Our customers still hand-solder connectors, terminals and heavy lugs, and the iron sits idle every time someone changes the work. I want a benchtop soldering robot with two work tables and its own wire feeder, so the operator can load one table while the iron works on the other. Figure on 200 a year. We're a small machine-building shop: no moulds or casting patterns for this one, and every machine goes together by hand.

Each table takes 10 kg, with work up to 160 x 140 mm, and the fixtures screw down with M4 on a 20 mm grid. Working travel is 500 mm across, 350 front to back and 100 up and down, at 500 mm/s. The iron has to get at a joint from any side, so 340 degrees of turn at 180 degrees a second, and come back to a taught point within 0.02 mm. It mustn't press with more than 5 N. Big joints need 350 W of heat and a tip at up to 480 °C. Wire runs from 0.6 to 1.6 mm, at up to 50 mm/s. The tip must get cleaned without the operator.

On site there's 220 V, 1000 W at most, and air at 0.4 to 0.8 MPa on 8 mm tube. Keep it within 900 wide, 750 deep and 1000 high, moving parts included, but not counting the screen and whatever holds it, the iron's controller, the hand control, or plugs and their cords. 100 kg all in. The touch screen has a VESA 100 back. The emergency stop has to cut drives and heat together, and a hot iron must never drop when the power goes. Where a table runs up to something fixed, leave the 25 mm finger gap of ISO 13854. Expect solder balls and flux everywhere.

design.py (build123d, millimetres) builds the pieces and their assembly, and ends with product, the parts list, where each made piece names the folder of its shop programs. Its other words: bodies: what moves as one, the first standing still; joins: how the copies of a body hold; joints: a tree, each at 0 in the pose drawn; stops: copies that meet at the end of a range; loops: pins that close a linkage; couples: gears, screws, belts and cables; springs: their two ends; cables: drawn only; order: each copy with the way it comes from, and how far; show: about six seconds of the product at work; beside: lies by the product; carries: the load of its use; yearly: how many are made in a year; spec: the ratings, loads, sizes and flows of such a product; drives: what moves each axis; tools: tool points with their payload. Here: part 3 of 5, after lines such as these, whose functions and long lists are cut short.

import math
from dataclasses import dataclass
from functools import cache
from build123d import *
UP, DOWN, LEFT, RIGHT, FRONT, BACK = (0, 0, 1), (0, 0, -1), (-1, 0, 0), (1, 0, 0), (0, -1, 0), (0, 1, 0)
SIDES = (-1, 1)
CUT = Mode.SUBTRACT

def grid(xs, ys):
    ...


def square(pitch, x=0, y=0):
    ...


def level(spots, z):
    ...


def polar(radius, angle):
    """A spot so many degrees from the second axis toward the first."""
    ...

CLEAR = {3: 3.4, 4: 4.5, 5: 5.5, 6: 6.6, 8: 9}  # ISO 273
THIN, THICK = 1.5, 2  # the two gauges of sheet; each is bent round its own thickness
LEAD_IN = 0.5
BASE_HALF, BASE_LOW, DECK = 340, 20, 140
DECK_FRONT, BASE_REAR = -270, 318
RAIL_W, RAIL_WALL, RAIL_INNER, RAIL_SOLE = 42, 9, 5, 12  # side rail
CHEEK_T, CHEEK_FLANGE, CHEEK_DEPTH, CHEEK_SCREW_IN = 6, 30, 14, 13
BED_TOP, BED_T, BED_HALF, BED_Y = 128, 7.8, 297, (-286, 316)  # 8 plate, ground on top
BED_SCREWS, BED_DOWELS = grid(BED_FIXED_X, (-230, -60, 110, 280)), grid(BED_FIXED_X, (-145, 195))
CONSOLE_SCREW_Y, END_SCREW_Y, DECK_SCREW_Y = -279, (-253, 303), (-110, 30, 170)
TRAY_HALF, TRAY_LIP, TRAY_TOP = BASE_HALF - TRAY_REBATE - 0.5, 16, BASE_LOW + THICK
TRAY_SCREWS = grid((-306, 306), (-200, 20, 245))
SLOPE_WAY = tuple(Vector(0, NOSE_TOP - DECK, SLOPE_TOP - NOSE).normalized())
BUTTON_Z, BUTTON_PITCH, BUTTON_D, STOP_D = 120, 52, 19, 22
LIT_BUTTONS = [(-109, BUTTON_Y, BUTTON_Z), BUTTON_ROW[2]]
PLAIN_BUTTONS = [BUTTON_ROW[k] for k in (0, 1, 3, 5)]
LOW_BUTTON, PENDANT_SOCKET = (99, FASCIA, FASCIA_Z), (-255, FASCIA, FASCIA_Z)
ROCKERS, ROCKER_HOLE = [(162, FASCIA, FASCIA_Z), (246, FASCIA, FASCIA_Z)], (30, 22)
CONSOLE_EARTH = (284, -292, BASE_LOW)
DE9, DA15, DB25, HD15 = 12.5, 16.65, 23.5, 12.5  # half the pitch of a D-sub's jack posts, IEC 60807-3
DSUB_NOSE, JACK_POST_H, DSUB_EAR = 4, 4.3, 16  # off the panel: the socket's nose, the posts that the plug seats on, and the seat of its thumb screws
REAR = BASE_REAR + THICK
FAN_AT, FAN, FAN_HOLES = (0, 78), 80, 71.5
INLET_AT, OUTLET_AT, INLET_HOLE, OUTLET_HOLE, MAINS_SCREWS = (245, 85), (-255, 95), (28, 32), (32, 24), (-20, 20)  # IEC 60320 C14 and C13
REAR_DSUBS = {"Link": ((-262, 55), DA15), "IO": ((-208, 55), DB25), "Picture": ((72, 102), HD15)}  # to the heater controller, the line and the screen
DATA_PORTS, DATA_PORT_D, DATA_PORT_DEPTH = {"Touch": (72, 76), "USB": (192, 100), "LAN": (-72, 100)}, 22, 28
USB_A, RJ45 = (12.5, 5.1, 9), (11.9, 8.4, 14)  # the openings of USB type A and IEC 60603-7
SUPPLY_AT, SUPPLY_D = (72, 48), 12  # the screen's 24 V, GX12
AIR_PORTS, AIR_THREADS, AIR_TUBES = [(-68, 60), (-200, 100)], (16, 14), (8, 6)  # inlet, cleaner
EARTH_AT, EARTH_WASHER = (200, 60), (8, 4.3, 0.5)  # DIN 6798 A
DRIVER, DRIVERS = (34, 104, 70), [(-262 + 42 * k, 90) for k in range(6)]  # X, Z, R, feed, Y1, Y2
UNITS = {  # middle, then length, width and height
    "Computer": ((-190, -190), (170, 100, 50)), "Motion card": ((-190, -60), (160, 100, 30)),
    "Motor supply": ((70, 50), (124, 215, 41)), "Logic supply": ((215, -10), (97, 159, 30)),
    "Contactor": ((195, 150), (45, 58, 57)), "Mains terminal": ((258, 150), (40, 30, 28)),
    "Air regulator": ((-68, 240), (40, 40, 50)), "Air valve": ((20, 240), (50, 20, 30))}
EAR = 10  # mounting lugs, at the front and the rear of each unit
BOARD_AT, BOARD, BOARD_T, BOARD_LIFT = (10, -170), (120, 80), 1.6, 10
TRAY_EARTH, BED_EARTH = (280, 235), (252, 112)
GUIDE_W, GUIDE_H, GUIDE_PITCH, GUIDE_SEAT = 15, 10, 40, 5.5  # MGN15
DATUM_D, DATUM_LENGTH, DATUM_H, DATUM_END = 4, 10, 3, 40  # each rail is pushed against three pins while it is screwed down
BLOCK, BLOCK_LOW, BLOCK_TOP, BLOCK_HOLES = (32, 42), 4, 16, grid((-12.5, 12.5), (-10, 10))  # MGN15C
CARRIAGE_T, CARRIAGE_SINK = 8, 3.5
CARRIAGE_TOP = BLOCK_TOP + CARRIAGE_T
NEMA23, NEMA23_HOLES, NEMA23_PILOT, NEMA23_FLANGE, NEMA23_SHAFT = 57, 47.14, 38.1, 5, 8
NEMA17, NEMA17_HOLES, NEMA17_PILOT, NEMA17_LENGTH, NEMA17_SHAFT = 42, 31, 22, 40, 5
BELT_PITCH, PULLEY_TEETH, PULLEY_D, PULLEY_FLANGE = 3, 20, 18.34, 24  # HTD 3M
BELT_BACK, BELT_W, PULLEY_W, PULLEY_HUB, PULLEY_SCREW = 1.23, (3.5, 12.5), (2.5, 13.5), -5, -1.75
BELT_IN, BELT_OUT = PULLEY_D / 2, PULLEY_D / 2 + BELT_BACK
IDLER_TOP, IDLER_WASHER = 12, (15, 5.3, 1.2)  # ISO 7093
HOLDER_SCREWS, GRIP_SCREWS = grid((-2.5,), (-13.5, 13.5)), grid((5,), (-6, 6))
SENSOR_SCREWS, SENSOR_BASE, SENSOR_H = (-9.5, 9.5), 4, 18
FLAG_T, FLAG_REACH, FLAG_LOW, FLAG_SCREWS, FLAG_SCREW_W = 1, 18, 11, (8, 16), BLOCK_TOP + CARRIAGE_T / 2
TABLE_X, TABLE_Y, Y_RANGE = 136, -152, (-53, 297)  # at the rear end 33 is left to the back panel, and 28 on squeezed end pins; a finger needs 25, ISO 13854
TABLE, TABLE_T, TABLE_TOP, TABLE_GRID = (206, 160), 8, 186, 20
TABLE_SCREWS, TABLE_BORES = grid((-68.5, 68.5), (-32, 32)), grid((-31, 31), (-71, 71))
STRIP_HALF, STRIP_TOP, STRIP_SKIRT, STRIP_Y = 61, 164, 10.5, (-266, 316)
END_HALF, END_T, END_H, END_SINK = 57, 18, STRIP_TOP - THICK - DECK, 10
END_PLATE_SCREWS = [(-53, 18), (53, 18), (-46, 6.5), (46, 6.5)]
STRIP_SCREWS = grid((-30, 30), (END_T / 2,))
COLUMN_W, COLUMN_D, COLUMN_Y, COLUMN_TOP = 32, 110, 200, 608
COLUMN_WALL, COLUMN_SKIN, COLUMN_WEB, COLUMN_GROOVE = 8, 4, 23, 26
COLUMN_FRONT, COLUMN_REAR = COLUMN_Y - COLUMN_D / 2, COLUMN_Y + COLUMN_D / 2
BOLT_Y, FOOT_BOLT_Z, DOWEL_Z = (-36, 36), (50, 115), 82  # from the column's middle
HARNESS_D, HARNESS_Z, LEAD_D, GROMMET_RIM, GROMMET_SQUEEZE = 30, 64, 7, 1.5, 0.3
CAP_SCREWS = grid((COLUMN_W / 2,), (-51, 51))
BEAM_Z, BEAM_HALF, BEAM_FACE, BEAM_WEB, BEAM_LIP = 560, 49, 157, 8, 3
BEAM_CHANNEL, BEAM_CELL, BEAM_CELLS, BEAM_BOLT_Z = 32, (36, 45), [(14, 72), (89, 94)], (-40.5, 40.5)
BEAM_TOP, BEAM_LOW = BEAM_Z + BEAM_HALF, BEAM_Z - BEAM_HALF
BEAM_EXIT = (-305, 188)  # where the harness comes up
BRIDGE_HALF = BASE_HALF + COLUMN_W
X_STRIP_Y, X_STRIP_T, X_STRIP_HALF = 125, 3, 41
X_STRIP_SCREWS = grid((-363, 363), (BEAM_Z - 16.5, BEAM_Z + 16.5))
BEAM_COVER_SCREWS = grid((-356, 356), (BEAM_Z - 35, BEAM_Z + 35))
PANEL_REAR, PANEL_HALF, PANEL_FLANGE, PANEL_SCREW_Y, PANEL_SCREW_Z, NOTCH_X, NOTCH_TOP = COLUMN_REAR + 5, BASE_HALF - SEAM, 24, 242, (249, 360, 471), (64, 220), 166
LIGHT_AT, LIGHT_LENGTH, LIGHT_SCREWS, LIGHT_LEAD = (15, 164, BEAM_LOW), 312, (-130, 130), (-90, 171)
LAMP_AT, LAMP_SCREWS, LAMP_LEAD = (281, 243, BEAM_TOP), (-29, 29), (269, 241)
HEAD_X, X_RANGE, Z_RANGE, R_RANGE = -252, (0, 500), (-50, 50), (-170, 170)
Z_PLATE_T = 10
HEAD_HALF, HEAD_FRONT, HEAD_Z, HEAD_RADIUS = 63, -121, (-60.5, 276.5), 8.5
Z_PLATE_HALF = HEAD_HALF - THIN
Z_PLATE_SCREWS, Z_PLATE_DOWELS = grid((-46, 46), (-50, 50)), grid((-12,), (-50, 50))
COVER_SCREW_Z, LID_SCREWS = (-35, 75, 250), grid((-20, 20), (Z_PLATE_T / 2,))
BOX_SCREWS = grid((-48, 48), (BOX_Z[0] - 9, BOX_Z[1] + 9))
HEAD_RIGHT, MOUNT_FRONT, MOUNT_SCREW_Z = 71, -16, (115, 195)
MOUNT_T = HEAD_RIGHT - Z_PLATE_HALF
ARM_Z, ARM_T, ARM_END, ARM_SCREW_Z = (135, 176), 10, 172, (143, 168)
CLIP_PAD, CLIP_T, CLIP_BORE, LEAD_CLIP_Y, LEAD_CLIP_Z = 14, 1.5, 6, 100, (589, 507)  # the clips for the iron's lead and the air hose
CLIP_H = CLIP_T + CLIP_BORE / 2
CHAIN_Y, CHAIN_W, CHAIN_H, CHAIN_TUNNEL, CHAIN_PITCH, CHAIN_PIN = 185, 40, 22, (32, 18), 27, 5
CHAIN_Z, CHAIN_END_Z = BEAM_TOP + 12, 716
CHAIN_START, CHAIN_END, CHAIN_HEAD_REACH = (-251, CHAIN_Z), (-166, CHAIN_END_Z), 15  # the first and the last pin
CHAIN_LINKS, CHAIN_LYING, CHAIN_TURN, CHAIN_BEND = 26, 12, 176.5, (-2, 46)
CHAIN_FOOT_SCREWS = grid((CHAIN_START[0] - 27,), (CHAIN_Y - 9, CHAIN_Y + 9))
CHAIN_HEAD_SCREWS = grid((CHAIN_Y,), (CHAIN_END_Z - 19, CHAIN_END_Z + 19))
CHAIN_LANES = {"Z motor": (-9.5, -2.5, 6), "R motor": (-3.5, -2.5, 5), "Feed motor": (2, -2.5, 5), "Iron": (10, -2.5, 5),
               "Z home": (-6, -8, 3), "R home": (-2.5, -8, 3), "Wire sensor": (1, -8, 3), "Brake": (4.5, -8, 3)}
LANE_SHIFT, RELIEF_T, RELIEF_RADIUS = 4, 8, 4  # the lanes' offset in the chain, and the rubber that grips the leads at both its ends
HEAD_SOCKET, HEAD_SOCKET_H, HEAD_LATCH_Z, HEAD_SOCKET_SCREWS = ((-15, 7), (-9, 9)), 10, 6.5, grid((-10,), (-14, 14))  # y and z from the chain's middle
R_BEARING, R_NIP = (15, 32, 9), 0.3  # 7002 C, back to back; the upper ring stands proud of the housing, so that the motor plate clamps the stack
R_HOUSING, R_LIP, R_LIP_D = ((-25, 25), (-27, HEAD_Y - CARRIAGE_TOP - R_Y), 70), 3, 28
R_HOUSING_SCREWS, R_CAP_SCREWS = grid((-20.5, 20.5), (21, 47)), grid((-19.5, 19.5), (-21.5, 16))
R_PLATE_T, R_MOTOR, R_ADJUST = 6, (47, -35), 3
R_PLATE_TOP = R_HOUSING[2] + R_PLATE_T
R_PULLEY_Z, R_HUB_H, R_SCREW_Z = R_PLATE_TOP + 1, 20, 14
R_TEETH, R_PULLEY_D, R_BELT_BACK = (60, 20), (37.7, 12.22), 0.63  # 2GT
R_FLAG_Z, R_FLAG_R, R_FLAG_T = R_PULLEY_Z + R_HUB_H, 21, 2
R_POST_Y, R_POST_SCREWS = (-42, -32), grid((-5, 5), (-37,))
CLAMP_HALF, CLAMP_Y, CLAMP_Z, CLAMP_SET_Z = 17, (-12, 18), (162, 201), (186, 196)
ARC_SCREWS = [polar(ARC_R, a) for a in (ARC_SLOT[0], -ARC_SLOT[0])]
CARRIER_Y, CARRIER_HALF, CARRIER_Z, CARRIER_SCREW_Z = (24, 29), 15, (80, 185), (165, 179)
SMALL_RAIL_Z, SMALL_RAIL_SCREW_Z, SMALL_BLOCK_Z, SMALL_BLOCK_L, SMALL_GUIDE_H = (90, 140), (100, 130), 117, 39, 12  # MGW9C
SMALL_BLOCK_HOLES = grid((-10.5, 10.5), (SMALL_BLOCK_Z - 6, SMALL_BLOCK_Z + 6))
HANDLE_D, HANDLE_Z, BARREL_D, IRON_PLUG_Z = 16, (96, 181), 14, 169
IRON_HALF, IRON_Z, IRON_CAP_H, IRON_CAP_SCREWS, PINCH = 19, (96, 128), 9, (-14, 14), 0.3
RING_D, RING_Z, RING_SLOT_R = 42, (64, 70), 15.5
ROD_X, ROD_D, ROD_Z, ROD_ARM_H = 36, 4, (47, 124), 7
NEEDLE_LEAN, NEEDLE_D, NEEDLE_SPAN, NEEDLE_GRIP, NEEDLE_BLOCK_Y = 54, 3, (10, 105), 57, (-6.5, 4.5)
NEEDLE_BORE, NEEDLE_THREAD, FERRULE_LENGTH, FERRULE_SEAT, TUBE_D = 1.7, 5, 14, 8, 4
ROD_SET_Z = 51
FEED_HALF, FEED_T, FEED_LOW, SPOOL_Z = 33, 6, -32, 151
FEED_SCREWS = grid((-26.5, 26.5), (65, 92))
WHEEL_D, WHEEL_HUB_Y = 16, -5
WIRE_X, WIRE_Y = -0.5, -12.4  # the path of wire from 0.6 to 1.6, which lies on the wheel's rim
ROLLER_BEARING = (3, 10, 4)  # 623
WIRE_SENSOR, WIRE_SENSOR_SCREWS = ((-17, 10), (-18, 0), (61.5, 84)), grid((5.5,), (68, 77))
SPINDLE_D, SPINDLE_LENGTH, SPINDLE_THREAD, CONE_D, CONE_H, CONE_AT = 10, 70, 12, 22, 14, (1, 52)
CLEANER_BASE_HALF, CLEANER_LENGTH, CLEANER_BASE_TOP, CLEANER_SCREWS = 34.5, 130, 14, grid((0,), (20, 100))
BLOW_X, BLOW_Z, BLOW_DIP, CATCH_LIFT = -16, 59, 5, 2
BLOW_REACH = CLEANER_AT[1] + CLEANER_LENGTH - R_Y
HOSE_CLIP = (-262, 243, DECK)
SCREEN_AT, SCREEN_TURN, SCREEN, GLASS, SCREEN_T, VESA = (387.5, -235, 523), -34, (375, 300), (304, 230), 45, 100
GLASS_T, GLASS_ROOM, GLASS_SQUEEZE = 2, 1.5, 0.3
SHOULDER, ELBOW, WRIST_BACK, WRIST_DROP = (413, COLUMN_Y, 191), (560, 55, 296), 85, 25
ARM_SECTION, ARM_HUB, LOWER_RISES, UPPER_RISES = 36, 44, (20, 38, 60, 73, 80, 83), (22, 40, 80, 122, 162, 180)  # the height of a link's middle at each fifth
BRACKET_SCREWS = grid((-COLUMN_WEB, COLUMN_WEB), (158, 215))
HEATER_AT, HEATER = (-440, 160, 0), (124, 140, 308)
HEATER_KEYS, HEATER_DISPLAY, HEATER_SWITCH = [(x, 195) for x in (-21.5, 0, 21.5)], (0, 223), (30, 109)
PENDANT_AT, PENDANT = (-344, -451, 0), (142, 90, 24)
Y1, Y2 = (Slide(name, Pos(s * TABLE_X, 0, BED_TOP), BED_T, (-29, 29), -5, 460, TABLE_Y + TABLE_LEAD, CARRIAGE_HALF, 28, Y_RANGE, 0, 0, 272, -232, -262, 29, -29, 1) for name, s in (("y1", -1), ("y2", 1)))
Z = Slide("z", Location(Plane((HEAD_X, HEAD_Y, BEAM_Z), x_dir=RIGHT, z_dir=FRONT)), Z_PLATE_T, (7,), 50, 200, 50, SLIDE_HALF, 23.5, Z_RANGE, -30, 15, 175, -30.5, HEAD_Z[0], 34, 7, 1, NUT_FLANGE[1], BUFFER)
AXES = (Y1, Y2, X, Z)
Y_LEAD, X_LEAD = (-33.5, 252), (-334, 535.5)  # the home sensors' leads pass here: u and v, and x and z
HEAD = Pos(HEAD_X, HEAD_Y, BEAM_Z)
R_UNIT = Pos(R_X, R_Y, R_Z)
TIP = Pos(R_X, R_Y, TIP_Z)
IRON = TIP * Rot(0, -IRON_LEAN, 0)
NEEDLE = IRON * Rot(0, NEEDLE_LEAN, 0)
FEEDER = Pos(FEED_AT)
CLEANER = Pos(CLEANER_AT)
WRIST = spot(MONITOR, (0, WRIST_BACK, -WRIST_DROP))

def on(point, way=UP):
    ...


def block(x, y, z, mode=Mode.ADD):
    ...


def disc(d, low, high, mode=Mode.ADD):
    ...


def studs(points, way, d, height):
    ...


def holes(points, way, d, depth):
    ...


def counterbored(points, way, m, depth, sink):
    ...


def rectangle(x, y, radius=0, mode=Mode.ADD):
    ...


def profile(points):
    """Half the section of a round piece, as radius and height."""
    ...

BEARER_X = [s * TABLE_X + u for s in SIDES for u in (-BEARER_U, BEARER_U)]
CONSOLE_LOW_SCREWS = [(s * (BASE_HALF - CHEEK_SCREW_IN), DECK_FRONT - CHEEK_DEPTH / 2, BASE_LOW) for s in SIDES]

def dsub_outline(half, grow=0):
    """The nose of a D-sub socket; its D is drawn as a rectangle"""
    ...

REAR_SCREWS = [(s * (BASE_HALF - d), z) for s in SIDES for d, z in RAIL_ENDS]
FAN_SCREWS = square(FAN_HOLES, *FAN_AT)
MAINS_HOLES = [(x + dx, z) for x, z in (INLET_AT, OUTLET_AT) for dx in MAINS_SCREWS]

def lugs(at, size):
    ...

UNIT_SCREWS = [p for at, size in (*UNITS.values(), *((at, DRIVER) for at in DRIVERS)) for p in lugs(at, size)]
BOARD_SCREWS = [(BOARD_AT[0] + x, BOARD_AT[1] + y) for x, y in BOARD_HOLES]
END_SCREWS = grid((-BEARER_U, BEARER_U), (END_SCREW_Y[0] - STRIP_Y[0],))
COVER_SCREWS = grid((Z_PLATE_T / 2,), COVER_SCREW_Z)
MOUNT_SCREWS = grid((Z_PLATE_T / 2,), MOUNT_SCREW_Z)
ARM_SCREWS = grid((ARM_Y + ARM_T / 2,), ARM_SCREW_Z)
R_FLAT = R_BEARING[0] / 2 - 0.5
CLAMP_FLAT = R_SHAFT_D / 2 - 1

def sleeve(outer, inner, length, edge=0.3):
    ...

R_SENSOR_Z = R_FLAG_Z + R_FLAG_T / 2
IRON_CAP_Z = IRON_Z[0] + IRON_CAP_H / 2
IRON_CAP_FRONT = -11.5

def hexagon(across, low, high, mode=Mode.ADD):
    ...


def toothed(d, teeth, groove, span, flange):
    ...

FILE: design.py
def make_idler():
    with BuildPart() as idler:
        toothed(PULLEY_D, PULLEY_TEETH, 1.9, PULLEY_W, PULLEY_FLANGE)
        disc(9.06, 0, BLOCK_TOP, CUT)
        disc(11, IDLER_TOP - 0.5, BLOCK_TOP, CUT)
    return idler.part


def make_idler_core():
    """The inner rings of the idler's two bearings."""
    return sleeve(9, 5.05, IDLER_TOP - IDLER_WASHER[2], 0)


def make_belt(centres):
    """Its teeth are left off"""
    with BuildPart() as belt:
        with BuildSketch(Plane.XY.offset(BELT_W[0])):
            SlotCenterToCenter(centres, 2 * BELT_OUT, rotation=90)
            SlotCenterToCenter(centres, 2 * BELT_IN, rotation=90, mode=CUT)
        extrude(amount=BELT_W[1] - BELT_W[0])
    return belt.part


def make_r_pulley():
    with BuildPart() as pulley:
        toothed(R_PULLEY_D[0], R_TEETH[0], 1.15, (1, 8), 2 * R_FLAG_R)
        disc(24, 8, R_HUB_H)
        disc(R_BEARING[0], 0, R_HUB_H, CUT)
        holes([(12, 0, R_SCREW_Z)], RIGHT, 4, 12)
    return pulley.part


def make_r_pinion():
    with BuildPart() as pulley:
        toothed(R_PULLEY_D[1], R_TEETH[1], 1.15, (1, 8), 16)
        disc(16, 8, 16)
        disc(NEMA17_SHAFT, 0, 16, CUT)
        holes([(8, 0, 12.5)], RIGHT, 3, 8)
    return pulley.part


def make_r_belt():
    """Its teeth are left off"""
    centres = math.hypot(*R_MOTOR)
    lean = math.degrees(math.asin((R_PULLEY_D[0] - R_PULLEY_D[1]) / 2 / centres))
    with BuildPart() as belt:
        with BuildSketch(Plane.XY.offset(1.5)):
            for grow, mode in ((R_BELT_BACK, Mode.ADD), (0, CUT)):
                big, small = (d / 2 + grow for d in R_PULLEY_D)
                (bx, by), (sx, sy) = polar(big, lean), polar(small, lean)
                with BuildLine():
                    ThreePointArc((bx, by), (-big, 0), (bx, -by))
                    Line((bx, -by), (centres + sx, -sy))
                    ThreePointArc((centres + sx, -sy), (centres + small, 0), (centres + sx, sy))
                    Line((centres + sx, sy), (bx, by))
                make_face(mode=mode)
        extrude(amount=6)
    return belt.part


def make_home_sensor():
    with BuildPart() as sensor:
        block((-13, 13), (-4, 4), (0, SENSOR_BASE))
        for s in SIDES:
            block((s * 2.5, s * 6.5), (-3, 3), (0, SENSOR_H))
        holes(level(grid(SENSOR_SCREWS, (0,)), SENSOR_BASE), UP, 3.2, SENSOR_BASE)
    return sensor.part


def chain_body(x):
    """Side walls and cross bars between two pins; their ends are the stops of the bend."""
    straight, curled = (CHAIN_H / 2 * math.tan(math.radians(abs(a) / 2)) for a in CHAIN_BEND)
    with BuildSketch(Plane.XZ) as side:
        Polygon((x[0] + straight, -CHAIN_H / 2), (x[1] - straight, -CHAIN_H / 2), (x[1] - curled, CHAIN_H / 2), (x[0] + curled, CHAIN_H / 2), align=None)
    extrude(side.sketch, CHAIN_W / 2, both=True)
    block(x, (-CHAIN_TUNNEL[0] / 2, CHAIN_TUNNEL[0] / 2), (-CHAIN_TUNNEL[1] / 2, CHAIN_TUNNEL[1] / 2), CUT)


def chain_joint(x, inner):
    """An inner cheek has the pin, and an outer cheek the eye."""
    outside, wall, eye = CHAIN_W / 2, (CHAIN_W - CHAIN_TUNNEL[0]) / 2, CHAIN_H - 0.2
    for s in SIDES:
        way, face, middle, inside = (0, s, 0), *([(x, s * (outside - depth), 0)] for depth in (0, wall / 2, wall))
        if inner:
            holes(face, way, CHAIN_H + 0.4, wall / 2 + 0.1)
            studs(inside, way, CHAIN_PIN, wall)
            studs(inside, way, eye, wall / 2 - 0.1)
        else:
            holes(middle, way, CHAIN_H + 0.4, wall / 2 + 0.1)
            studs(middle, way, eye, wall / 2)
            holes(face, way, CHAIN_PIN + 0.2, wall)


def make_chain_link(inner):
    """Inner and outer links alternate."""
    with BuildPart() as link:
        chain_body((0, CHAIN_PITCH))
        for x in (0, CHAIN_PITCH):
            chain_joint(x, inner)
    return link.part


def make_chain_foot():
    """x = 0 is the first pin."""
    low = BEAM_TOP - CHAIN_Z
    with BuildPart() as foot:
        chain_body((-22, 0))
        chain_joint(0, False)
        block((-33, -12), (-CHAIN_W / 2, CHAIN_W / 2), (low, low + 2))
        holes([(x - CHAIN_START[0], y - CHAIN_Y, low + 2) for x, y in CHAIN_FOOT_SCREWS], UP, CLEAR[4], 2)
    return foot.part


def make_chain_head():
    """x = 0 is the last pin."""
    with BuildPart() as head:
        chain_body((0, 2 * CHAIN_HEAD_REACH))
        block((CHAIN_HEAD_REACH, 2 * CHAIN_HEAD_REACH), (-CHAIN_W, CHAIN_W), (-CHAIN_H, CHAIN_H), CUT)
        chain_joint(0, True)
        for s in SIDES:
            block((CHAIN_HEAD_REACH - 2, CHAIN_HEAD_REACH), (-CHAIN_W / 2, CHAIN_W / 2), (s * CHAIN_TUNNEL[1] / 2, s * 25))
        holes([(CHAIN_HEAD_REACH - 2, 0, z - CHAIN_END_Z) for _, z in CHAIN_HEAD_SCREWS], LEFT, CLEAR[4], 2)
    return head.part

def make_strain_relief():
    """Slit rubber that grips each lead at one end of the chain; x = 0 is its middle"""
    with BuildPart() as relief:
        with BuildSketch(Plane.YZ):
            RectangleRounded(*(size + GROMMET_SQUEEZE for size in CHAIN_TUNNEL), RELIEF_RADIUS)
            for dy, inside, d in CHAIN_LANES.values():
                with Locations((dy, -inside - LANE_SHIFT)):
                    Circle(d / 2, mode=CUT)
        extrude(amount=RELIEF_T / 2, both=True)
    return relief.part


def head_contacts(grow=0):
    """The keyed shell of the head's connector."""
    (left, right), (low, high) = HEAD_SOCKET
    wall = 1.5 - grow
    block((left + wall, right - wall), (low + wall, high - wall), (3, HEAD_SOCKET_H), CUT if grow else Mode.ADD)
    block((left + 4, left + 6 + grow), (high - wall - 2 - grow, high - wall), (3, HEAD_SOCKET_H), Mode.ADD if grow else CUT)


def make_head_socket():
    """Ends the harness; z = 0 lies on the side mount"""
    with BuildPart() as socket:
        block(*HEAD_SOCKET, (0, HEAD_SOCKET_H))
        with BuildSketch():
            with Locations((HEAD_SOCKET_SCREWS[0][0], 0)):
                SlotCenterToCenter(2 * HEAD_SOCKET_SCREWS[1][1], 8, rotation=90)
        extrude(amount=2)
        head_contacts(0.05)
        block((HEAD_SOCKET[0][0] - 0.8, HEAD_SOCKET[0][0]), (-3, 3), (HEAD_LATCH_Z, HEAD_SOCKET_H))
        holes(level(HEAD_SOCKET_SCREWS, 2), UP, CLEAR[3], 2)
    return socket.part


def make_head_plug():
    """Gathers the leads of the head's motors, brake and sensors, and latches on the socket"""
    x, top = HEAD_SOCKET[0][0], 2 * HEAD_SOCKET_H
    with BuildPart() as plug:
        head_contacts()
        block(*HEAD_SOCKET, (HEAD_SOCKET_H, top))
        with BuildSketch(Plane.XZ):
            Polygon((x, top), (x - 2.2, top), (x - 2.2, HEAD_LATCH_Z - 2.5), (x - 1, HEAD_LATCH_Z - 2.5), (x - 0.2, HEAD_LATCH_Z), (x - 1, HEAD_LATCH_Z), (x - 1, top - 2), (x, top - 2), align=None)
        extrude(amount=3, both=True)
    return plug.part


def make_cable_clip():
    """z = 0 is its sticky pad, and the lead runs along y."""
    with BuildPart() as clip:
        with BuildSketch(Plane.XZ):
            with Locations((0, CLIP_H)):
                Circle(CLIP_BORE / 2 + 1)
                Circle(CLIP_BORE / 2, mode=CUT)
            rectangle((0, CLIP_BORE), (CLIP_T, CLIP_H + 1), mode=CUT)
        extrude(amount=CLIP_PAD / 2 - 1, both=True)
        with BuildSketch():
            RectangleRounded(CLIP_PAD, CLIP_PAD, 2)
        extrude(amount=CLIP_T - 0.05)
    return clip.part


# ---------------------------------------------------------------- Iron and wire

def make_iron_handle():
    with BuildPart() as handle:
        disc(HANDLE_D, HANDLE_Z[0], IRON_PLUG_Z)
        chamfer(handle.edges().sort_by(Axis.Z)[-1], 0.3)
        disc(12, IRON_PLUG_Z, IRON_PLUG_Z + 6)
    return handle.part


def make_iron_plug():
    """Screws onto the handle, so the iron is changed without its lead"""
    r, top = HANDLE_D / 2, HANDLE_Z[1]
    with BuildPart() as plug:
        revolve(profile([(0, IRON_PLUG_Z), (r, IRON_PLUG_Z), (r, top - 1), (r - 1, top), (3.5, top), (3, top + 6), (0, top + 6)]), Axis.Z)
        holes([(0, 0, IRON_PLUG_Z)], DOWN, 12, 7)
    return plug.part


def make_iron_barrel():
    with BuildPart() as barrel:
        disc(BARREL_D, 50, HANDLE_Z[0])
    return barrel.part


def make_iron_sleeve():
    with BuildPart() as nut:
        revolve(profile([(0, 18), (6, 18), (6.5, 19), (6.5, 42), (9, 45), (9, 58), (BARREL_D / 2, 58), (BARREL_D / 2, 50), (0, 50)]), Axis.Z)
        with BuildSketch(Plane.XY.offset(46)):
            RegularPolygon(9.5, 6, major_radius=False)
            Circle(8, mode=CUT)
        extrude(amount=8)
    return nut.part


def make_iron_tip():
    with BuildPart() as tip:
        revolve(profile([(0, 0), (0.7, 0), (2.5, 8), (5.5, 12), (5.5, 18), (0, 18)]), Axis.Z)
    return tip.part


def make_needle():
    low, high = NEEDLE_SPAN
    with BuildPart() as needle:
        revolve(profile([(NEEDLE_BORE / 2, low), (1.1, low), (1.1, 36), (2.4, 38), (2.4, 46), (NEEDLE_D / 2, 46), (NEEDLE_D / 2, high), (NEEDLE_BORE / 2, high)]), Axis.Z)
        with BuildSketch(Plane.XY.offset(40)):
            RegularPolygon(3, 6, major_radius=False)
            Circle(2, mode=CUT)
        extrude(amount=5)
    return needle.part


def make_tube_ferrule():
    """Crimped on the end of the guide tube and screwed onto the needle; a funnel leads the wire from one to the other."""
    bore, tube = NEEDLE_BORE / 2, TUBE_D / 2
    with BuildPart() as ferrule:
        revolve(profile([(NEEDLE_D / 2, 0), (2.2, 0), (2.5, 0.3), (2.5, FERRULE_LENGTH), (tube, FERRULE_LENGTH), (tube, FERRULE_SEAT), (bore + 0.5, FERRULE_SEAT),
                         (bore, NEEDLE_THREAD), (NEEDLE_D / 2, NEEDLE_THREAD)]), Axis.Z)
    return ferrule.part


def make_tube_fitting():
    """The tube passes right through it."""
    with BuildPart() as fitting:
        hexagon(10, 0, 11)
        disc(6, -6, 0)
        disc(7, 11, 13)
        disc(10, 13, 15)
        disc(TUBE_D + 0.1, -6, 15, CUT)
    return fitting.part


def make_wire_sensor():
    with BuildPart() as sensor:
        block(*WIRE_SENSOR)
        chamfer(sensor.edges().filter_by(Axis.Y), 1)
        holes([(WIRE_X, WIRE_Y, WIRE_SENSOR[2][1])], UP, 2.5, 30)
        counterbored([(x, WIRE_SENSOR[1][0], z) for x, z in WIRE_SENSOR_SCREWS], FRONT, 3, -WIRE_SENSOR[1][0], 3)
    return sensor.part


JET = (*polar(1, 90 - BLOW_DIP), 0)


def make_blow_nozzle():
    """z = 0 lies on the hood; the lance points to -z, and its jet leaves sideways, across the tip and against the far side of the box"""
    with BuildPart() as nozzle:
        hexagon(12, 0, 5)
        disc(11, 5, 17)
        disc(8, -8, 0)
        disc(4, -BLOW_REACH - 2.5, -8)
        disc(2.5, -BLOW_REACH - 1.5, 17, CUT)
        holes([(2 * JET[0], 2 * JET[1], -BLOW_REACH)], JET, 1.5, 2)
        disc(6.1, 6, 17, CUT)
    return nozzle.part


def make_air_port(d, tube):
    with BuildPart() as port:
        hexagon(d + 3, 0, 4)
        disc(d - 1, 4, 8)
        disc(d, -20, 0)
        disc(tube + 0.1, -20, 8, CUT)
    return port.part


def make_grommet(hole, length, ways):
    """Its rim lies on the wall at z = 0; ways: x, y and diameter"""
    with BuildPart() as grommet:
        disc(hole + GROMMET_SQUEEZE, -length, 0)
        chamfer(grommet.edges().sort_by(Axis.Z)[0], LEAD_IN)
        disc(hole + 2 * GROMMET_RIM, 0, GROMMET_RIM)
        for x, y, d in ways:
            holes([(x, y, GROMMET_RIM)], UP, d, length + GROMMET_RIM)
    return grommet.part


# ---------------------------------------------------------------- Switches and sockets; z = 0 is the panel's face

def make_button():
    with BuildPart() as button:
        revolve(profile([(0, -34), (8, -34), (8, -22), (BUTTON_D / 2, -22), (BUTTON_D / 2, 0), (11.5, 0), (11.5, 0.5), (9, 2), (8, 2), (8, 1), (6, 1), (6, 2), (0, 2)]), Axis.Z)
    return button.part


def make_button_ring():
    return sleeve(16, 12, 1, 0)


def make_panel_nut(bore, across):
    with BuildPart() as nut:
        hexagon(across, 0, 3)
        disc(bore, 0, 3, CUT)
    return nut.part


def make_stop_collar():
    with BuildPart() as collar:
        revolve(profile([(0, -12), (STOP_D / 2, -12), (STOP_D / 2, 0), (19, 0), (19, 1.5), (13, 3), (12, 14), (0, 14)]), Axis.Z)
    return collar.part


def make_stop_mushroom():
    with BuildPart() as mushroom:
        revolve(profile([(0, 14), (9, 14), (9, 17), (15.5, 19), (15.5, 27), (0, 29)]), Axis.Z)
        fillet(mushroom.edges().filter_by(GeomType.CIRCLE).sort_by(Axis.Z)[-1], 3)
    return mushroom.part


def make_stop_contacts():
    with BuildPart() as contacts:
        disc(28, -14, -THICK)
        block((-15, 15), (-10, 10), (-42, -14))
        disc(STOP_D, -12, 0, CUT)
    return contacts.part


def make_rocker_frame():
    w, h = ROCKER_HOLE[0] / 2 - 0.1, ROCKER_HOLE[1] / 2 - 0.1
    with BuildPart() as frame:
        block((-17, 17), (-14, 14), (0, 2.5))
        chamfer(frame.edges().group_by(Axis.Z)[-1], 1)
        block((2.5 - w, w - 2.5), (-h, h), (-22, 0))
        with BuildSketch(Plane.XZ):
            for s in SIDES:
                Polygon((s * (w - 2.6), -17), (s * w, -16), (s * w, -6), (s * (w + 0.6), -THICK), (s * w, -THICK), (s * w, -0.5), (s * (w - 1), -0.5), (s * (w - 1), -14), (s * (w - 2.6), -14), align=None)
        extrude(amount=4, both=True)
        block((-11.5, 11.5), (-9, 9), (-1, 2.5), CUT)
    return frame.part


def make_rocker_key():
    with BuildPart() as key:
        with BuildSketch(Plane.XZ):
            Polygon((-11.5, -1), (11.5, -1), (11.5, 3), (0, 3.5), (-11.5, 7), align=None)
        extrude(amount=9, both=True)
    return key.part


def make_dsub_socket(half):
    with BuildPart() as socket:
        with BuildSketch(Plane.XY.offset(-THICK)):
            RectangleRounded(2 * half + 6, 12.5, 1)
        extrude(amount=-4)
        with BuildSketch(Plane.XY.offset(-12)):
            dsub_outline(half)
        extrude(amount=12 + DSUB_NOSE)
        holes(level(grid((-half, half), (0,)), -THICK), UP, 3, 4)
    return socket.part


def make_jack_post():
    """Holds a D-sub socket to the panel, and takes the plug's thumb screw."""
    with BuildPart() as post:
        hexagon(4.75, 0, JACK_POST_H)
        disc(3, -6, 0)
        holes([(0, 0, JACK_POST_H)], UP, 3, JACK_POST_H - 0.5)
    return post.part


def make_thumb_screw():
    with BuildPart() as screw:
        disc(5.5, DSUB_EAR, DSUB_EAR + 22)
        fillet(screw.edges().sort_by(Axis.Z)[-1], 1)
        disc(3, JACK_POST_H - 3, DSUB_EAR)
    return screw.part


def make_dsub_plug(half):
    """Its shell goes 5.5 over the socket's nose."""
    side = [(half + 4, JACK_POST_H), (half + 4, DSUB_EAR), (half - 3, DSUB_EAR), (half - 3.5, 34)]
    with BuildPart() as plug:
        with BuildSketch(Plane.XZ):
            Polygon(*side, *[(-x, z) for x, z in side[::-1]], align=None)
        extrude(amount=7.5, both=True)
        fillet(plug.edges().filter_by(Axis.Z), 2)
        revolve(profile([(0, 34), (5.5, 34), (3.5, 47), (0, 47)]), Axis.Z)
        for grow, mode in ((0.5, Mode.ADD), (0.05, CUT)):
            with BuildSketch(Plane.XY.offset(JACK_POST_H)):
                dsub_outline(half, grow)
            extrude(amount=DSUB_NOSE - 5.5 - JACK_POST_H, mode=mode)
        holes(level(grid((-half, half), (0,)), DSUB_EAR), UP, 3.2, DSUB_EAR)
    return plug.part


def make_data_port(opening):
    """A round coupler; the computer's lead plugs into its back"""
    width, height, depth = opening
    with BuildPart() as port:
        disc(DATA_PORT_D + 4, 0, 2)
        chamfer(port.edges().sort_by(Axis.Z)[-1], 1)
        disc(DATA_PORT_D, -DATA_PORT_DEPTH, 0)
        block((-width / 2, width / 2), (-height / 2, height / 2), (2 - depth, 2), CUT)
    return port.part


def make_touch_plug():
    """USB type A"""
    width, height, depth = USB_A
    with BuildPart() as plug:
        block((-width / 2, width / 2), (-height / 2, height / 2), (2 - depth, 4))
        with BuildSketch(Plane.XY.offset(4)):
            RectangleRounded(16, 8, 2)
        extrude(amount=28)
        disc(6, 32, 47)
    return plug.part


def make_supply_socket():
    with BuildPart() as socket:
        disc(SUPPLY_D, -12, 7)
        disc(SUPPLY_D + 3, 0, 2)
    return socket.part


def make_supply_plug():
    """Its ring screws onto the socket"""
    with BuildPart() as plug:
        revolve(profile([(0, 7), (SUPPLY_D / 2, 7), (SUPPLY_D / 2, 2.5), (7.5, 2.5), (7.5, 12), (6, 13), (6, 34), (3.5, 36), (3, 47), (0, 47)]), Axis.Z)
    return plug.part


def make_mains_socket(hole, depth):
    with BuildPart() as socket:
        with BuildSketch():
            RectangleRounded(hole[0] + 2, hole[1] + 5, 2)
            SlotOverall(50, 12)
        extrude(amount=3)
        block(*((0.3 - size / 2, size / 2 - 0.3) for size in hole), (-depth, 0))
        block((-12, 12), (-8, 8), (-12, 3), CUT)
        holes(level(grid(MAINS_SCREWS, (0,)), 3), UP, CLEAR[3], 3)
    return socket.part


def make_mains_plug():
    with BuildPart() as plug:
        block((-12, 12), (-8, 8), (-12, 3))
        with BuildSketch(Plane.XY.offset(3)):
            RectangleRounded(28, 22, 4)
        extrude(amount=26, taper=8)
        disc(11, 29, 44)
    return plug.part


def make_fan():
    with BuildPart() as fan:
        with BuildSketch():
            RectangleRounded(FAN, FAN, 4)
            Circle(38, mode=CUT)
            Circle(15)
        extrude(amount=25)
        with Locations((0, 0, 12)), PolarLocations(26.5, 7):
            Box(25, 16, 1.2, rotation=(40, 0, 0))
        holes(level(square(FAN_HOLES), 25), UP, CLEAR[4], 25)
    return fan.part


# ---------------------------------------------------------------- Units on the tray

def unit(size, fins=0):
    """A closed case on two lugs, with a terminal strip at each end."""
    length, width, height = size
    with BuildPart() as case:
        block((-length / 2, length / 2), (-width / 2, width / 2), (0, height))
        chamfer(case.edges().filter_by(Axis.Y).group_by(Axis.Z)[-1], 1.5)
        if fins:
            with Locations((0, 0, height)), GridLocations((length - 12) / (fins - 1), 0, fins, 1):
                Box(2.5, width - 24, 6, mode=CUT)
        block((-8, 8), (-width / 2 - EAR, width / 2 + EAR), (0, 2))
        for s in SIDES:
            block((4 - length / 2, length / 2 - 4), (s * (width / 2 - 3), s * width / 2), (height - 15, height - 5), CUT)
        holes(level(lugs((0, 0), size), 2), UP, CLEAR[4], 2)
    return case.part


def make_driver():
    return unit(DRIVER, 4)


def make_unit(name, fins=0):
    return unit(UNITS[name][1], fins)


# ---------------------------------------------------------------- Lamps, screen, heater controller and pendant

LAMP_LENS, LAMP_HINGE_Z = (193, 279), 60


def make_lamp_body():
    with BuildPart() as lamp:
        with BuildSketch():
            SlotOverall(76, 30.5)
        extrude(amount=6)
        revolve(profile([(0, 6), (15, 6), (14, 32), (12, 32), (12, 104), (8, 104), (8, 138), (20, 138), (26, LAMP_LENS[0]), (0, LAMP_LENS[0])]), Axis.Z)
        with Locations(on((0, 0, LAMP_HINGE_Z), FRONT)):
            hinge = Cylinder(22, 32)
        holes([(0, -16, LAMP_HINGE_Z)], FRONT, 12, 3)
        fillet([e for e in lamp.edges().filter_by(GeomType.CIRCLE) if abs(e.radius - hinge.radius) < 0.01], 2.5)
        holes([(0, -13, LAMP_HINGE_Z)], FRONT, 5, 22)
        holes(level(grid(LAMP_SCREWS, (0,)), 6), UP, CLEAR[4], 6)
    return lamp.part


def make_lamp_lens():
    with BuildPart() as lens:
        revolve(profile([(0, LAMP_LENS[0]), (26, LAMP_LENS[0]), (26, LAMP_LENS[0] + 7), (25, LAMP_LENS[0] + 7), (23.5, LAMP_LENS[1]), (0, LAMP_LENS[1])]), Axis.Z)
        fillet(lens.edges().sort_by(Axis.Z)[-1], 4)
    return lens.part


def make_light_bar():
    with BuildPart() as bar:
        with BuildSketch(Plane.YZ) as section:
            rectangle((-11, 11), (-31, 0))
            fillet(section.vertices().group_by(Axis.Y)[0], 9)
        extrude(amount=LIGHT_LENGTH / 2, both=True)
        counterbored(level(grid(LIGHT_SCREWS, (0,)), -31), DOWN, 3, 31, 27)
    return bar.part


def make_screen_case():
    with BuildPart() as case:
        with BuildSketch(Plane.XZ):
            RectangleRounded(*SCREEN, 5)
        extrude(amount=-10)
        with BuildSketch(Plane.XZ.offset(-10)):
            RectangleRounded(SCREEN[0] - 36, SCREEN[1] - 36, 8)
        extrude(amount=10 - SCREEN_T)
        with BuildSketch(Plane.XZ):
            Rectangle(GLASS[0] + 2 * GLASS_ROOM, GLASS[1] + 2 * GLASS_ROOM)
        extrude(amount=-GLASS_T - GLASS_ROOM, mode=CUT)
        holes([(x, SCREEN_T, z) for x, z in square(VESA)], BACK, 4, 9)  # VESA 100
    return case.part


def make_screen_glass():
    with BuildPart() as glass:
        with BuildSketch(Plane.XZ):
            Rectangle(*GLASS)
        extrude(amount=-GLASS_T)
    return glass.part


def make_screen_gasket():
    """Beds the glass under its rim, and is squeezed round its edge."""
    with BuildPart() as gasket:
        with BuildSketch(Plane.XZ):
            Rectangle(GLASS[0] + 2 * GLASS_ROOM, GLASS[1] + 2 * GLASS_ROOM)
            Rectangle(GLASS[0] - 8, GLASS[1] - 8, mode=CUT)
        extrude(amount=-GLASS_T - GLASS_ROOM)
        with BuildSketch(Plane.XZ):
            Rectangle(GLASS[0] - 2 * GLASS_SQUEEZE, GLASS[1] - 2 * GLASS_SQUEEZE)
        extrude(amount=-GLASS_T, mode=CUT)
    return gasket.part


def make_screen_head():
    with BuildPart() as head:
        with BuildSketch(Plane.XZ.offset(-SCREEN_T)):
            RectangleRounded(VESA + 16, VESA + 16, 8)
        extrude(amount=-3)
        block((-14, 14), (SCREEN_T, WRIST_BACK), (5 - WRIST_DROP, 15))
        studs([(0, WRIST_BACK, -WRIST_DROP)], UP, 36, 45)
        holes([(x, SCREEN_T + 3, z) for x, z in square(VESA)], BACK, CLEAR[4], 3)
    return head.part


def make_arm_bracket():
    reach, top = SHOULDER[0] - BRIDGE_HALF, SHOULDER[2]
    with BuildPart() as bracket:
        with BuildSketch(Plane.YZ):
            rectangle((-31, 31), (150, 224), 5)
        extrude(amount=6)
        with BuildSketch(Plane.XZ):
            Polygon((6, 158), (16, 166), (reach, top - 15), (reach, top), (6, top), align=None)
        extrude(amount=16, both=True)
        with Locations((reach, 0, 0)):
            add(Solid.revolve(profile([(0, top - 16), (18, top - 14), (24, top - 5), (24, top), (0, top)]).face(), 360, Axis.Z))
        holes([(6, y, z) for y, z in BRACKET_SCREWS], RIGHT, CLEAR[5], 6)
    return bracket.part


def arm_sections(length, rises, size, drop=0):
    for k, rise in enumerate(rises):
        with BuildSketch(Plane.YZ.offset(k * length / (len(rises) - 1))) as section:
            with Locations((0, rise - drop)):
                RectangleRounded(size, size, 10)
        yield section.sketch


def arm_link(start, end, rises):
    """One link of the screen's arm along x, with an upright hub at each end."""
    length, top = math.dist(start[:2], end[:2]), end[2] - start[2]
    with BuildPart() as link:
        loft(list(arm_sections(length, rises, ARM_SECTION)))
        studs([(0, 0, 0), (length, 0, top - ARM_HUB)], UP, ARM_HUB, ARM_HUB)
    return link.part


LOWER_LENGTH = math.dist(SHOULDER[:2], ELBOW[:2])


def make_lower_arm():
    """With the band round its middle that holds the cover"""
    with BuildPart() as arm:
        add(arm_link(SHOULDER, ELBOW, LOWER_RISES))
        with BuildSketch(Plane.YZ.offset(LOWER_LENGTH / 2)):
            with Locations((0, sum(LOWER_RISES[2:4]) / 2 + 1)):
                RectangleRounded(ARM_SECTION + 2, ARM_SECTION + 4, 10)
        extrude(amount=2, both=True)
    return arm.part


def make_arm_cover():
    """The channel for the cables under the lower link."""
    with BuildPart() as cover:
        loft(list(arm_sections(LOWER_LENGTH, LOWER_RISES, ARM_SECTION - 2, 5)))
        add(make_lower_arm(), mode=CUT)
        for x in (0, LOWER_LENGTH):
            block((x - ARM_HUB / 2 - 3, x + ARM_HUB / 2 + 3), (-ARM_HUB, ARM_HUB), (-ARM_HUB, 3 * ARM_HUB), CUT)
    return cover.part


def make_arm_cap():
    with BuildPart() as cap:
        disc(ARM_HUB - 8, ARM_HUB, ARM_HUB + 4)
        fillet(cap.edges().sort_by(Axis.Z)[-1], 3)
    return cap.part


def make_upper_arm():
    return arm_link(ELBOW, WRIST, UPPER_RISES)


def make_heater_case():
    width, depth, height = HEATER
    with BuildPart() as case:
        block((-width / 2, width / 2), (1.5, depth), (0, height))
        fillet(case.edges().filter_by(Axis.Y), 3)
        with Locations((0, depth / 2, height)), GridLocations(0, 10, 1, 9):
            Box(56, 3, 3, mode=CUT)
        studs(level(grid((-38, 38), (25, depth - 25)), height), UP, 6, 1.2)
    return case.part


def make_heater_front():
    width, _, height = HEATER
    with BuildPart() as front:
        with BuildSketch(Plane.XZ):
            rectangle((1.5 - width / 2, width / 2 - 3), (1.5, height - 3), 2)
            with Locations(*HEATER_KEYS):
                Circle(6, mode=CUT)
            with Locations(HEATER_DISPLAY):
                Rectangle(34, 16, mode=CUT)
            with Locations(HEATER_SWITCH):
                Rectangle(17, 20, mode=CUT)
        extrude(amount=-1.5)
    return front.part


def make_heater_key():
    with BuildPart() as key:
        disc(12, -1.5, 3)
        fillet(key.edges().sort_by(Axis.Z)[-1], 1.5)
    return key.part


def make_heater_display():
    with BuildPart() as display:
        block((-17, 17), (-8, 8), (-1.5, 0.3))
    return display.part


def make_heater_switch():
    with BuildPart() as switch:
        with BuildSketch(Plane.YZ):
            Polygon((-10, -1.5), (10, -1.5), (10, 5), (0, 2.5), (-10, 2), align=None)
        extrude(amount=8.5, both=True)
    return switch.part


def make_pendant_case():
    with BuildPart() as case:
        with BuildSketch():
            RectangleRounded(*PENDANT[:2], 6)
        extrude(amount=PENDANT[2])
        fillet(case.edges().group_by(Axis.Z)[0], 2)
        with BuildSketch(Plane.XY.offset(PENDANT[2])):
            RectangleRounded(PENDANT[0] - 5, PENDANT[1] - 5, 4)
        extrude(amount=-0.6, mode=CUT)
    return case.part


def make_pendant_keys():
    with BuildPart() as pad:
        with BuildSketch():
            RectangleRounded(PENDANT[0] - 5, PENDANT[1] - 5, 4)
        extrude(amount=-0.6)
        with BuildSketch():
            with Locations((0, 26)), GridLocations(17, 0, 7, 1):
                RectangleRounded(13, 12, 2)
            with Locations((-34.5, -12), (34.5, -12)), Locations((0, 0), (-14.5, 0), (14.5, 0), (0, -15), (0, 15)):
                RectangleRounded(11, 11, 2)
            with Locations((-55, 7), (-47, 7)):
                Circle(2)
        extrude(amount=1)
    return pad.part


# ---------------------------------------------------------------- Places

def heads(points, way, frame=Location()):
    return [frame * on(p, way) for p in points]


def slide_places(axis):
    """Where the parts that all slides share sit on one of them."""
    frame, rider, wall = axis.frame, axis.rider(), axis.wall - axis.sink
    motor, idler = frame * Pos(axis.belt_u, axis.motor_v), frame * Pos(axis.belt_u, axis.idler_v)
    holder, sunk = rider * Pos(axis.belt_u, axis.holder_v), CARRIAGE_TOP - CARRIAGE_SINK
    buffers = [frame * Pos(p) for p in axis.buffers()]
    return {
        "Rail": [frame * Pos(u, axis.rail_mid) for u in axis.rails],
        "Rail screw": heads(level(axis.rail_holes(), GUIDE_SEAT), UP, frame),
        "Datum pin": heads(level(axis.datum_pins(), DATUM_H), DOWN, frame),
        "Block": [rider * Pos(p) for p in axis.blocks()],
        "Block screw": heads(level(axis.block_holes(), sunk), UP, rider),
        "Motor": [motor * Pos(0, 0, -wall)],
        "Motor screw": heads(level(axis.motor_holes(), -wall - NEMA23_FLANGE), DOWN, frame),
        "Pulley": [motor],
        "Pulley screw": heads([(NEMA23_SHAFT / 2 - 0.5 + 4, 0, PULLEY_SCREW)], RIGHT, motor),
        "Idler": [idler],
        "Idler core": [idler * Pos(0, 0, IDLER_WASHER[2])],
        "Idler washer": [idler],
        "Idler bolt": [] if axis is Z else [idler * Pos(0, 0, IDLER_TOP)],
        "Idler nut": [idler * Pos(0, 0, -wall)],
        "Tension screw": heads([axis.jack()], FRONT, frame),
        "Belt": [frame * Pos(axis.belt_u, (axis.motor_v + axis.idler_v) / 2)],
        "Belt holder": [holder],
        "Belt grip": [holder],
        "Grip screw": heads(level(GRIP_SCREWS, BLOCK_TOP - 0.2), UP, holder),
        "Holder screw": heads(level(axis.holder_holes(), sunk), UP, rider),
        "Buffer": buffers if axis is Z else [],
        "Axis buffer": [] if axis is Z else buffers,
        "Home sensor": [frame * Pos(axis.sensor())],
        "Sensor screw": heads(level(axis.sensor_holes(), SENSOR_BASE), UP, frame),
        "Home flag": [rider * Pos(axis.sensor_u, axis.home * axis.half) * Rot(0, 0, 90 - 90 * axis.home)],
        "Flag screw": heads([(u, v + axis.home * FLAG_T, w) for u, v, w in axis.flag_holes()], (0, axis.home, 0), rider)}


SLIDE_PLACES = {axis.name: slide_places(axis) for axis in AXES}


def shared(name, axes=AXES):
    return [place for axis in axes for place in SLIDE_PLACES[axis.name][name]]


def of(axis, *names):
    """The copies of shared pieces that belong to one slide."""
    before = AXES[:[a.name for a in AXES].index(axis.name)]
    return [f"{name}-{len(shared(name, before)) + k + 1}" for name in names for k in range(len(shared(name, [axis])))]


def heading(a, b):
    return Pos(a) * Rot(0, 0, math.degrees(math.atan2(b[1] - a[1], b[0] - a[0])))


def behind(places, depth):
    return [place * Pos(0, 0, -depth) * Rot(180, 0, 0) for place in places]


def chain_pins(turns):
    """x and z of each pin, and the slope of the link that begins there."""
    (x, z), slope, pins = CHAIN_START, 0, []
    for turn in (*turns, 0):
        slope += turn
        pins.append((x, z, slope))
        rise, run = polar(CHAIN_PITCH, slope)
        x, z = x + run, z + rise
    return pins


def chain_turns(travel):
    """How far each link turns from the one before it: the bend rolls on until the last pin meets the head."""
    start, links = CHAIN_LYING, 4
    for _ in range(100):
        turns = [CHAIN_TURN * max(0, min(start + links, k + 0.5) - max(start, k - 0.5)) / links for k in range(CHAIN_LINKS)]
        x, z, _ = chain_pins(turns)[-1]
        start += (CHAIN_END[0] + travel - x) / CHAIN_PITCH / 2
        links += (CHAIN_END_Z - z) / CHAIN_PITCH
    return turns


CHAIN_TURNS = chain_turns(0)
LINKS = [Pos(x, CHAIN_Y, z) * Rot(0, -slope, 0) for x, z, slope in chain_pins(CHAIN_TURNS)[:-1]]
TABLES = [Pos(s * TABLE_X, TABLE_Y, TABLE_TOP) for s in SIDES]
STRIP_ENDS = [Pos(s * TABLE_X, y, DECK) * Rot(0, 0, turn) for s in SIDES for y, turn in zip(STRIP_Y, (0, 180))]
COLUMNS = [Pos(s * BASE_HALF, COLUMN_Y, 0) for s in SIDES]
CAPS = [place * Pos(0, 0, COLUMN_TOP) * Rot(0, 0, 90 - 90 * s) for s, place in zip(SIDES, COLUMNS)]
BUTTONS, LITS = [*heads(PLAIN_BUTTONS, SLOPE_WAY), on(LOW_BUTTON, FRONT)], heads(LIT_BUTTONS, SLOPE_WAY)
DSUBS = {"Pendant": (on(PENDANT_SOCKET, FRONT), DE9), **{name: (on((x, REAR, z), BACK), half) for name, ((x, z), half) in REAR_DSUBS.items()}}
SOCKETS = {name: place for name, (place, _) in DSUBS.items()} | {name: on((x, REAR, z), BACK) for name, (x, z) in (DATA_PORTS | {"Supply": SUPPLY_AT}).items()}
JACK_POSTS = {name: [place * Pos(s * half, 0) for s in SIDES] for name, (place, half) in DSUBS.items()}
PORTS = heads([(x, REAR, z) for x, z in AIR_PORTS], BACK)
INLET, OUTLET, EARTH = heads([(x, REAR, z) for x, z in (INLET_AT, OUTLET_AT, EARTH_AT)], BACK)
EARTHS = [EARTH, on(CONSOLE_EARTH, DOWN), on((*TRAY_EARTH, BASE_LOW), DOWN)]
HARNESS_WAYS = [on((RAIL_W - BASE_HALF, COLUMN_Y, HARNESS_Z), RIGHT), on((-BASE_HALF, COLUMN_Y, BEAM_Z), RIGHT), on((*BEAM_EXIT, BEAM_TOP))]
LEAD_WAYS = [*(axis.frame * on((*Y_LEAD, -BED_T), DOWN) for axis in (Y1, Y2)), on((X_LEAD[0], BEAM_FACE + BEAM_WEB, X_LEAD[1]), BACK)]
LAMP_WAYS = [on((*LAMP_LEAD, BEAM_Z + BEAM_CHANNEL), DOWN), on((*LIGHT_LEAD, BEAM_Z - BEAM_CHANNEL))]
FAN_PLACE = on((FAN_AT[0], BASE_REAR, FAN_AT[1]), FRONT)
BOARD_Z = BASE_LOW + BOARD_LIFT
Z_MOTOR_PLACE = shared("Motor", [Z])[0]
HEAD_SOCKET_PLACE = on((HEAD_X + Z_PLATE_HALF, CHAIN_Y, CHAIN_END_Z), LEFT)
RELIEFS = [LINKS[0] * Pos(-15.5, 0), Pos(HEAD_X + HEAD_RIGHT - MOUNT_T / 2, CHAIN_Y, CHAIN_END_Z) * Rot(0, 180, 0)]
CLIPS = [Pos(HOSE_CLIP) * Rot(0, 0, -90), *(Pos(HEAD_X + HEAD_HALF, LEAD_CLIP_Y, z) * Rot(90, 0, 0) * Rot(0, 90, 0) for z in LEAD_CLIP_Z)]
FEED_MOTOR = FEEDER * on((WHEEL_D / 2, FEED_T, 0), FRONT)
R_DRIVE = R_UNIT * Pos(*R_MOTOR, 0)
R_BEARINGS = [R_UNIT * Pos(0, 0, z) for z in (R_LIP, R_HOUSING[2] - R_BEARING[2])]
R_SENSOR = R_UNIT * on((0, R_POST_Y[1], R_SENSOR_Z), BACK) * Rot(0, 0, 90)
FEED_WHEEL = FEEDER * on((WHEEL_D / 2, WIRE_Y, 0), FRONT)
ROLLER = FEEDER * on((-WHEEL_D / 2, WIRE_Y, 0), FRONT)
ROLLER_SEAT = ROLLER * Pos(0, 0, -ROLLER_BEARING[2] / 2)
SPINDLE = FEEDER * on((0, 0, SPOOL_Z), FRONT)
CONES = [SPINDLE * Pos(0, 0, CONE_AT[0]), SPINDLE * Pos(0, 0, CONE_AT[1] + CONE_H) * Rot(180, 0, 0)]
BLOWER = CLEANER * on((BLOW_X, CLEANER_LENGTH, BLOW_Z), BACK)
CAP, BUTTON, SUNK, SET = "ISO4762", "ISO7380", "ISO10642", "ISO4026"


def both(points, frame=Location(), x=0):
    """Screws that come from the left and the right, at y and z."""
    return [frame * on((s * x, *p), (s, 0, 0)) for s in SIDES for p in points]


def facing(spots, y, way, frame=Location()):
    return heads([(x, y, z) for x, z in spots], way, frame)


SCREWS = {  # standard, thread, length, places
    "Rail screw": (CAP, 3, 12, shared("Rail screw")),
    "Block screw": (CAP, 3, 8, shared("Block screw")),
    "Motor screw": (CAP, 4, 12, shared("Motor screw")),
    "Pulley screw": (SET, 4, 4, shared("Pulley screw")),
    "Idler bolt": (BUTTON, 5, 20, shared("Idler bolt")),
    "Z idler bolt": (BUTTON, 5, 20, [shared("Idler", [Z])[0] * Pos(0, 0, IDLER_TOP)]),
    "Tension screw": (CAP, 4, 20, shared("Tension screw")),
    "Grip screw": (SUNK, 3, 10, shared("Grip screw")),

    "Holder screw": (CAP, 3, 10, shared("Holder screw")),
    "Sensor screw": (CAP, 3, 10, shared("Sensor screw") + heads(level(grid(SENSOR_SCREWS, (0,)), SENSOR_BASE), UP, R_SENSOR)),
    "Flag screw": (BUTTON, 3, 6, shared("Flag screw")),
    "Bed screw": (CAP, 6, 16, heads(level(BED_SCREWS, BED_TOP), UP)),
    "Cheek screw": (CAP, 4, 25, facing(REAR_SCREWS, DECK_FRONT - CHEEK_DEPTH, FRONT)),
    "Deck screw": (BUTTON, 3, 20, heads(level(grid(BEARER_X, DECK_SCREW_Y), DECK), UP)),
    "Console screw": (BUTTON, 3, 20, heads(level(grid(BEARER_X, (CONSOLE_SCREW_Y,)), DECK), UP)),
    "Console foot screw": (BUTTON, 4, 10, heads(CONSOLE_LOW_SCREWS, DOWN)),
    "Rear screw": (BUTTON, 4, 10, facing(REAR_SCREWS, REAR, BACK)),
    "Tray screw": (BUTTON, 4, 10, heads(level(TRAY_SCREWS, BASE_LOW), DOWN)),
    "Unit screw": (BUTTON, 4, 6, heads(level(UNIT_SCREWS, TRAY_TOP + 2), UP)),
    "Board screw": (BUTTON, 3, 6, heads(level(BOARD_SCREWS, BOARD_Z + BOARD_T), UP)),
    "Mains screw": (BUTTON, 3, 8, facing(MAINS_HOLES, REAR + 3, BACK)),
    "Fan screw": (BUTTON, 4, 35, facing(FAN_SCREWS, REAR, BACK)),
    "Earth stud": (BUTTON, 4, 12, EARTHS),
    "Bed earth screw": (BUTTON, 4, 6, [on((*BED_EARTH, BED_TOP - BED_T), DOWN)]),
    "End block screw": (CAP, 3, 30, [p for end in STRIP_ENDS for p in heads(level(END_SCREWS, END_H - END_SINK), UP, end)]),
    "Strip screw": (BUTTON, 3, 8, [p for end in STRIP_ENDS for p in heads(level(STRIP_SCREWS, END_H + THICK), UP, end)]),
    "End plate screw": (BUTTON, 3, 6, [p for end in STRIP_ENDS for p in facing(END_PLATE_SCREWS, -THICK, FRONT, end)]),
    "Table screw": (SUNK, 5, 16, [table * Pos(p) for table in TABLES for p in TABLE_SCREWS]),
    "Column bolt": (CAP, 6, 16, both(grid([COLUMN_Y + y for y in BOLT_Y], FOOT_BOLT_Z), x=BASE_HALF + COLUMN_WALL)),
    "Beam bolt": (CAP, 6, 20, both(grid([COLUMN_Y + y for y in BOLT_Y], [BEAM_Z + z for z in BEAM_BOLT_Z]), x=BASE_HALF + COLUMN_WALL)),
    "Cap screw": (BUTTON, 3, 8, [p for cap in CAPS for p in heads(level(CAP_SCREWS, THICK), UP, cap)]),
    "X strip screw": (BUTTON, 4, 30, facing(X_STRIP_SCREWS, X_STRIP_Y, FRONT)),
    "Beam cover screw": (BUTTON, 4, 8, facing(BEAM_COVER_SCREWS, COLUMN_REAR + THIN, BACK)),
    "Panel screw": (BUTTON, 4, 8, both(grid((PANEL_SCREW_Y,), PANEL_SCREW_Z), x=THIN - PANEL_HALF)),
    "Light screw": (BUTTON, 3, 10, heads(level(grid(LIGHT_SCREWS, (0,)), -4), DOWN, Pos(LIGHT_AT))),
    "Lamp screw": (BUTTON, 4, 14, heads(level(grid(LAMP_SCREWS, (0,)), 6), UP, Pos(LAMP_AT))),
    "Lamp hinge screw": (BUTTON, 5, 20, [Pos(LAMP_AT) * on((0, -13, LAMP_HINGE_Z), FRONT)]),
    "Head socket screw": (BUTTON, 3, 8, heads(level(HEAD_SOCKET_SCREWS, 2), UP, HEAD_SOCKET_PLACE)),
    "Chain foot screw": (BUTTON, 4, 8, heads(level(CHAIN_FOOT_SCREWS, BEAM_TOP + 2), UP)),
    "Chain head screw": (BUTTON, 4, 8, heads([(HEAD_X + HEAD_RIGHT + 2, *p) for p in CHAIN_HEAD_SCREWS], RIGHT)),
    "Z plate screw": (CAP, 4, 16, facing(Z_PLATE_SCREWS, 4.5, FRONT, HEAD)),
    "Cover screw": (BUTTON, 3, 8, both(COVER_SCREWS, HEAD, HEAD_HALF)),
    "Lid screw": (BUTTON, 3, 8, [p for s, z in zip(SIDES, HEAD_Z) for p in heads(level(LID_SCREWS, z + s * THIN), (0, 0, s), HEAD)]),
    "Box screw": (BUTTON, 3, 8, facing(BOX_SCREWS, Z_PLATE_T + THIN, BACK, HEAD)),
    "Mount screw": (CAP, 4, 12, heads([(HEAD_RIGHT - 4.5, *p) for p in MOUNT_SCREWS], RIGHT, HEAD)),
    "Arm screw": (CAP, 4, 12, heads([(Z_PLATE_HALF + 4.5, *p) for p in ARM_SCREWS], LEFT, HEAD)),
    "Housing screw": (CAP, 4, 55, facing(R_HOUSING_SCREWS, R_HOUSING[1][0], FRONT, R_UNIT)),
    "R cap screw": (CAP, 3, 12, heads(level(R_CAP_SCREWS, R_PLATE_TOP), UP, R_UNIT)),
    "Post screw": (CAP, 3, 12, heads(level(R_POST_SCREWS, R_HOUSING[2]), DOWN, R_UNIT)),
    "R motor screw": (BUTTON, 3, 10, heads(level(square(NEMA17_HOLES), R_PLATE_TOP), UP, R_DRIVE)),
    "R pulley screw": (SET, 4, 5, heads([(R_FLAT + 5, 0, R_PULLEY_Z + R_SCREW_Z)], RIGHT, R_UNIT)),
    "R pinion screw": (SET, 3, 5, heads([(NEMA17_SHAFT / 2 - 0.5 + 5, 0, R_PULLEY_Z + 12.5)], RIGHT, R_DRIVE)),
    "Clamp screw": (SET, 4, 8, heads([(CLAMP_FLAT + 8, 0, z) for z in CLAMP_SET_Z], RIGHT, TIP)),
    "Arc screw": (CAP, 4, 35, facing(ARC_SCREWS, CLAMP_Y[0] + 6, FRONT, TIP)),
    "Carrier screw": (CAP, 4, 10, facing(grid((0,), CARRIER_SCREW_Z), CARRIER_Y[1], BACK, IRON)),
    "Iron rail screw": (CAP, 3, 6, facing(grid((0,), SMALL_RAIL_SCREW_Z), CARRIER_Y[0] - 1.5, FRONT, IRON)),
    "Iron holder screw": (BUTTON, 3, 6, facing(SMALL_BLOCK_HOLES, HANDLE_D / 2 + 0.5, FRONT, IRON)),
    "Iron cap screw": (CAP, 3, 16, facing(grid(IRON_CAP_SCREWS, (IRON_CAP_Z,)), IRON_CAP_FRONT + 3.5, FRONT, IRON)),
    "Ring screw": (SET, 3, 10, heads([(-BARREL_D / 2 - 10, 0, sum(RING_Z) / 2)], LEFT, IRON)),
    "Swing screw": (CAP, 3, 12, heads([(RING_SLOT_R, 0, RING_Z[0])], DOWN, IRON)),
    "Rod screw": (SET, 3, 5, heads([(ROD_X + ROD_D / 2 + 5, 0, RING_Z[1] + ROD_ARM_H / 2)], RIGHT, IRON)),
    "Needle screw": (SET, 3, 4, [IRON * on((ROD_X, -ROD_D / 2 - 4, ROD_SET_Z), FRONT), NEEDLE * on((0, -NEEDLE_D / 2 - 4, NEEDLE_GRIP), FRONT)]),
    "Feeder screw": (CAP, 4, 12, facing(FEED_SCREWS, FEED_T + ARM_T - 3.5, BACK, FEEDER)),
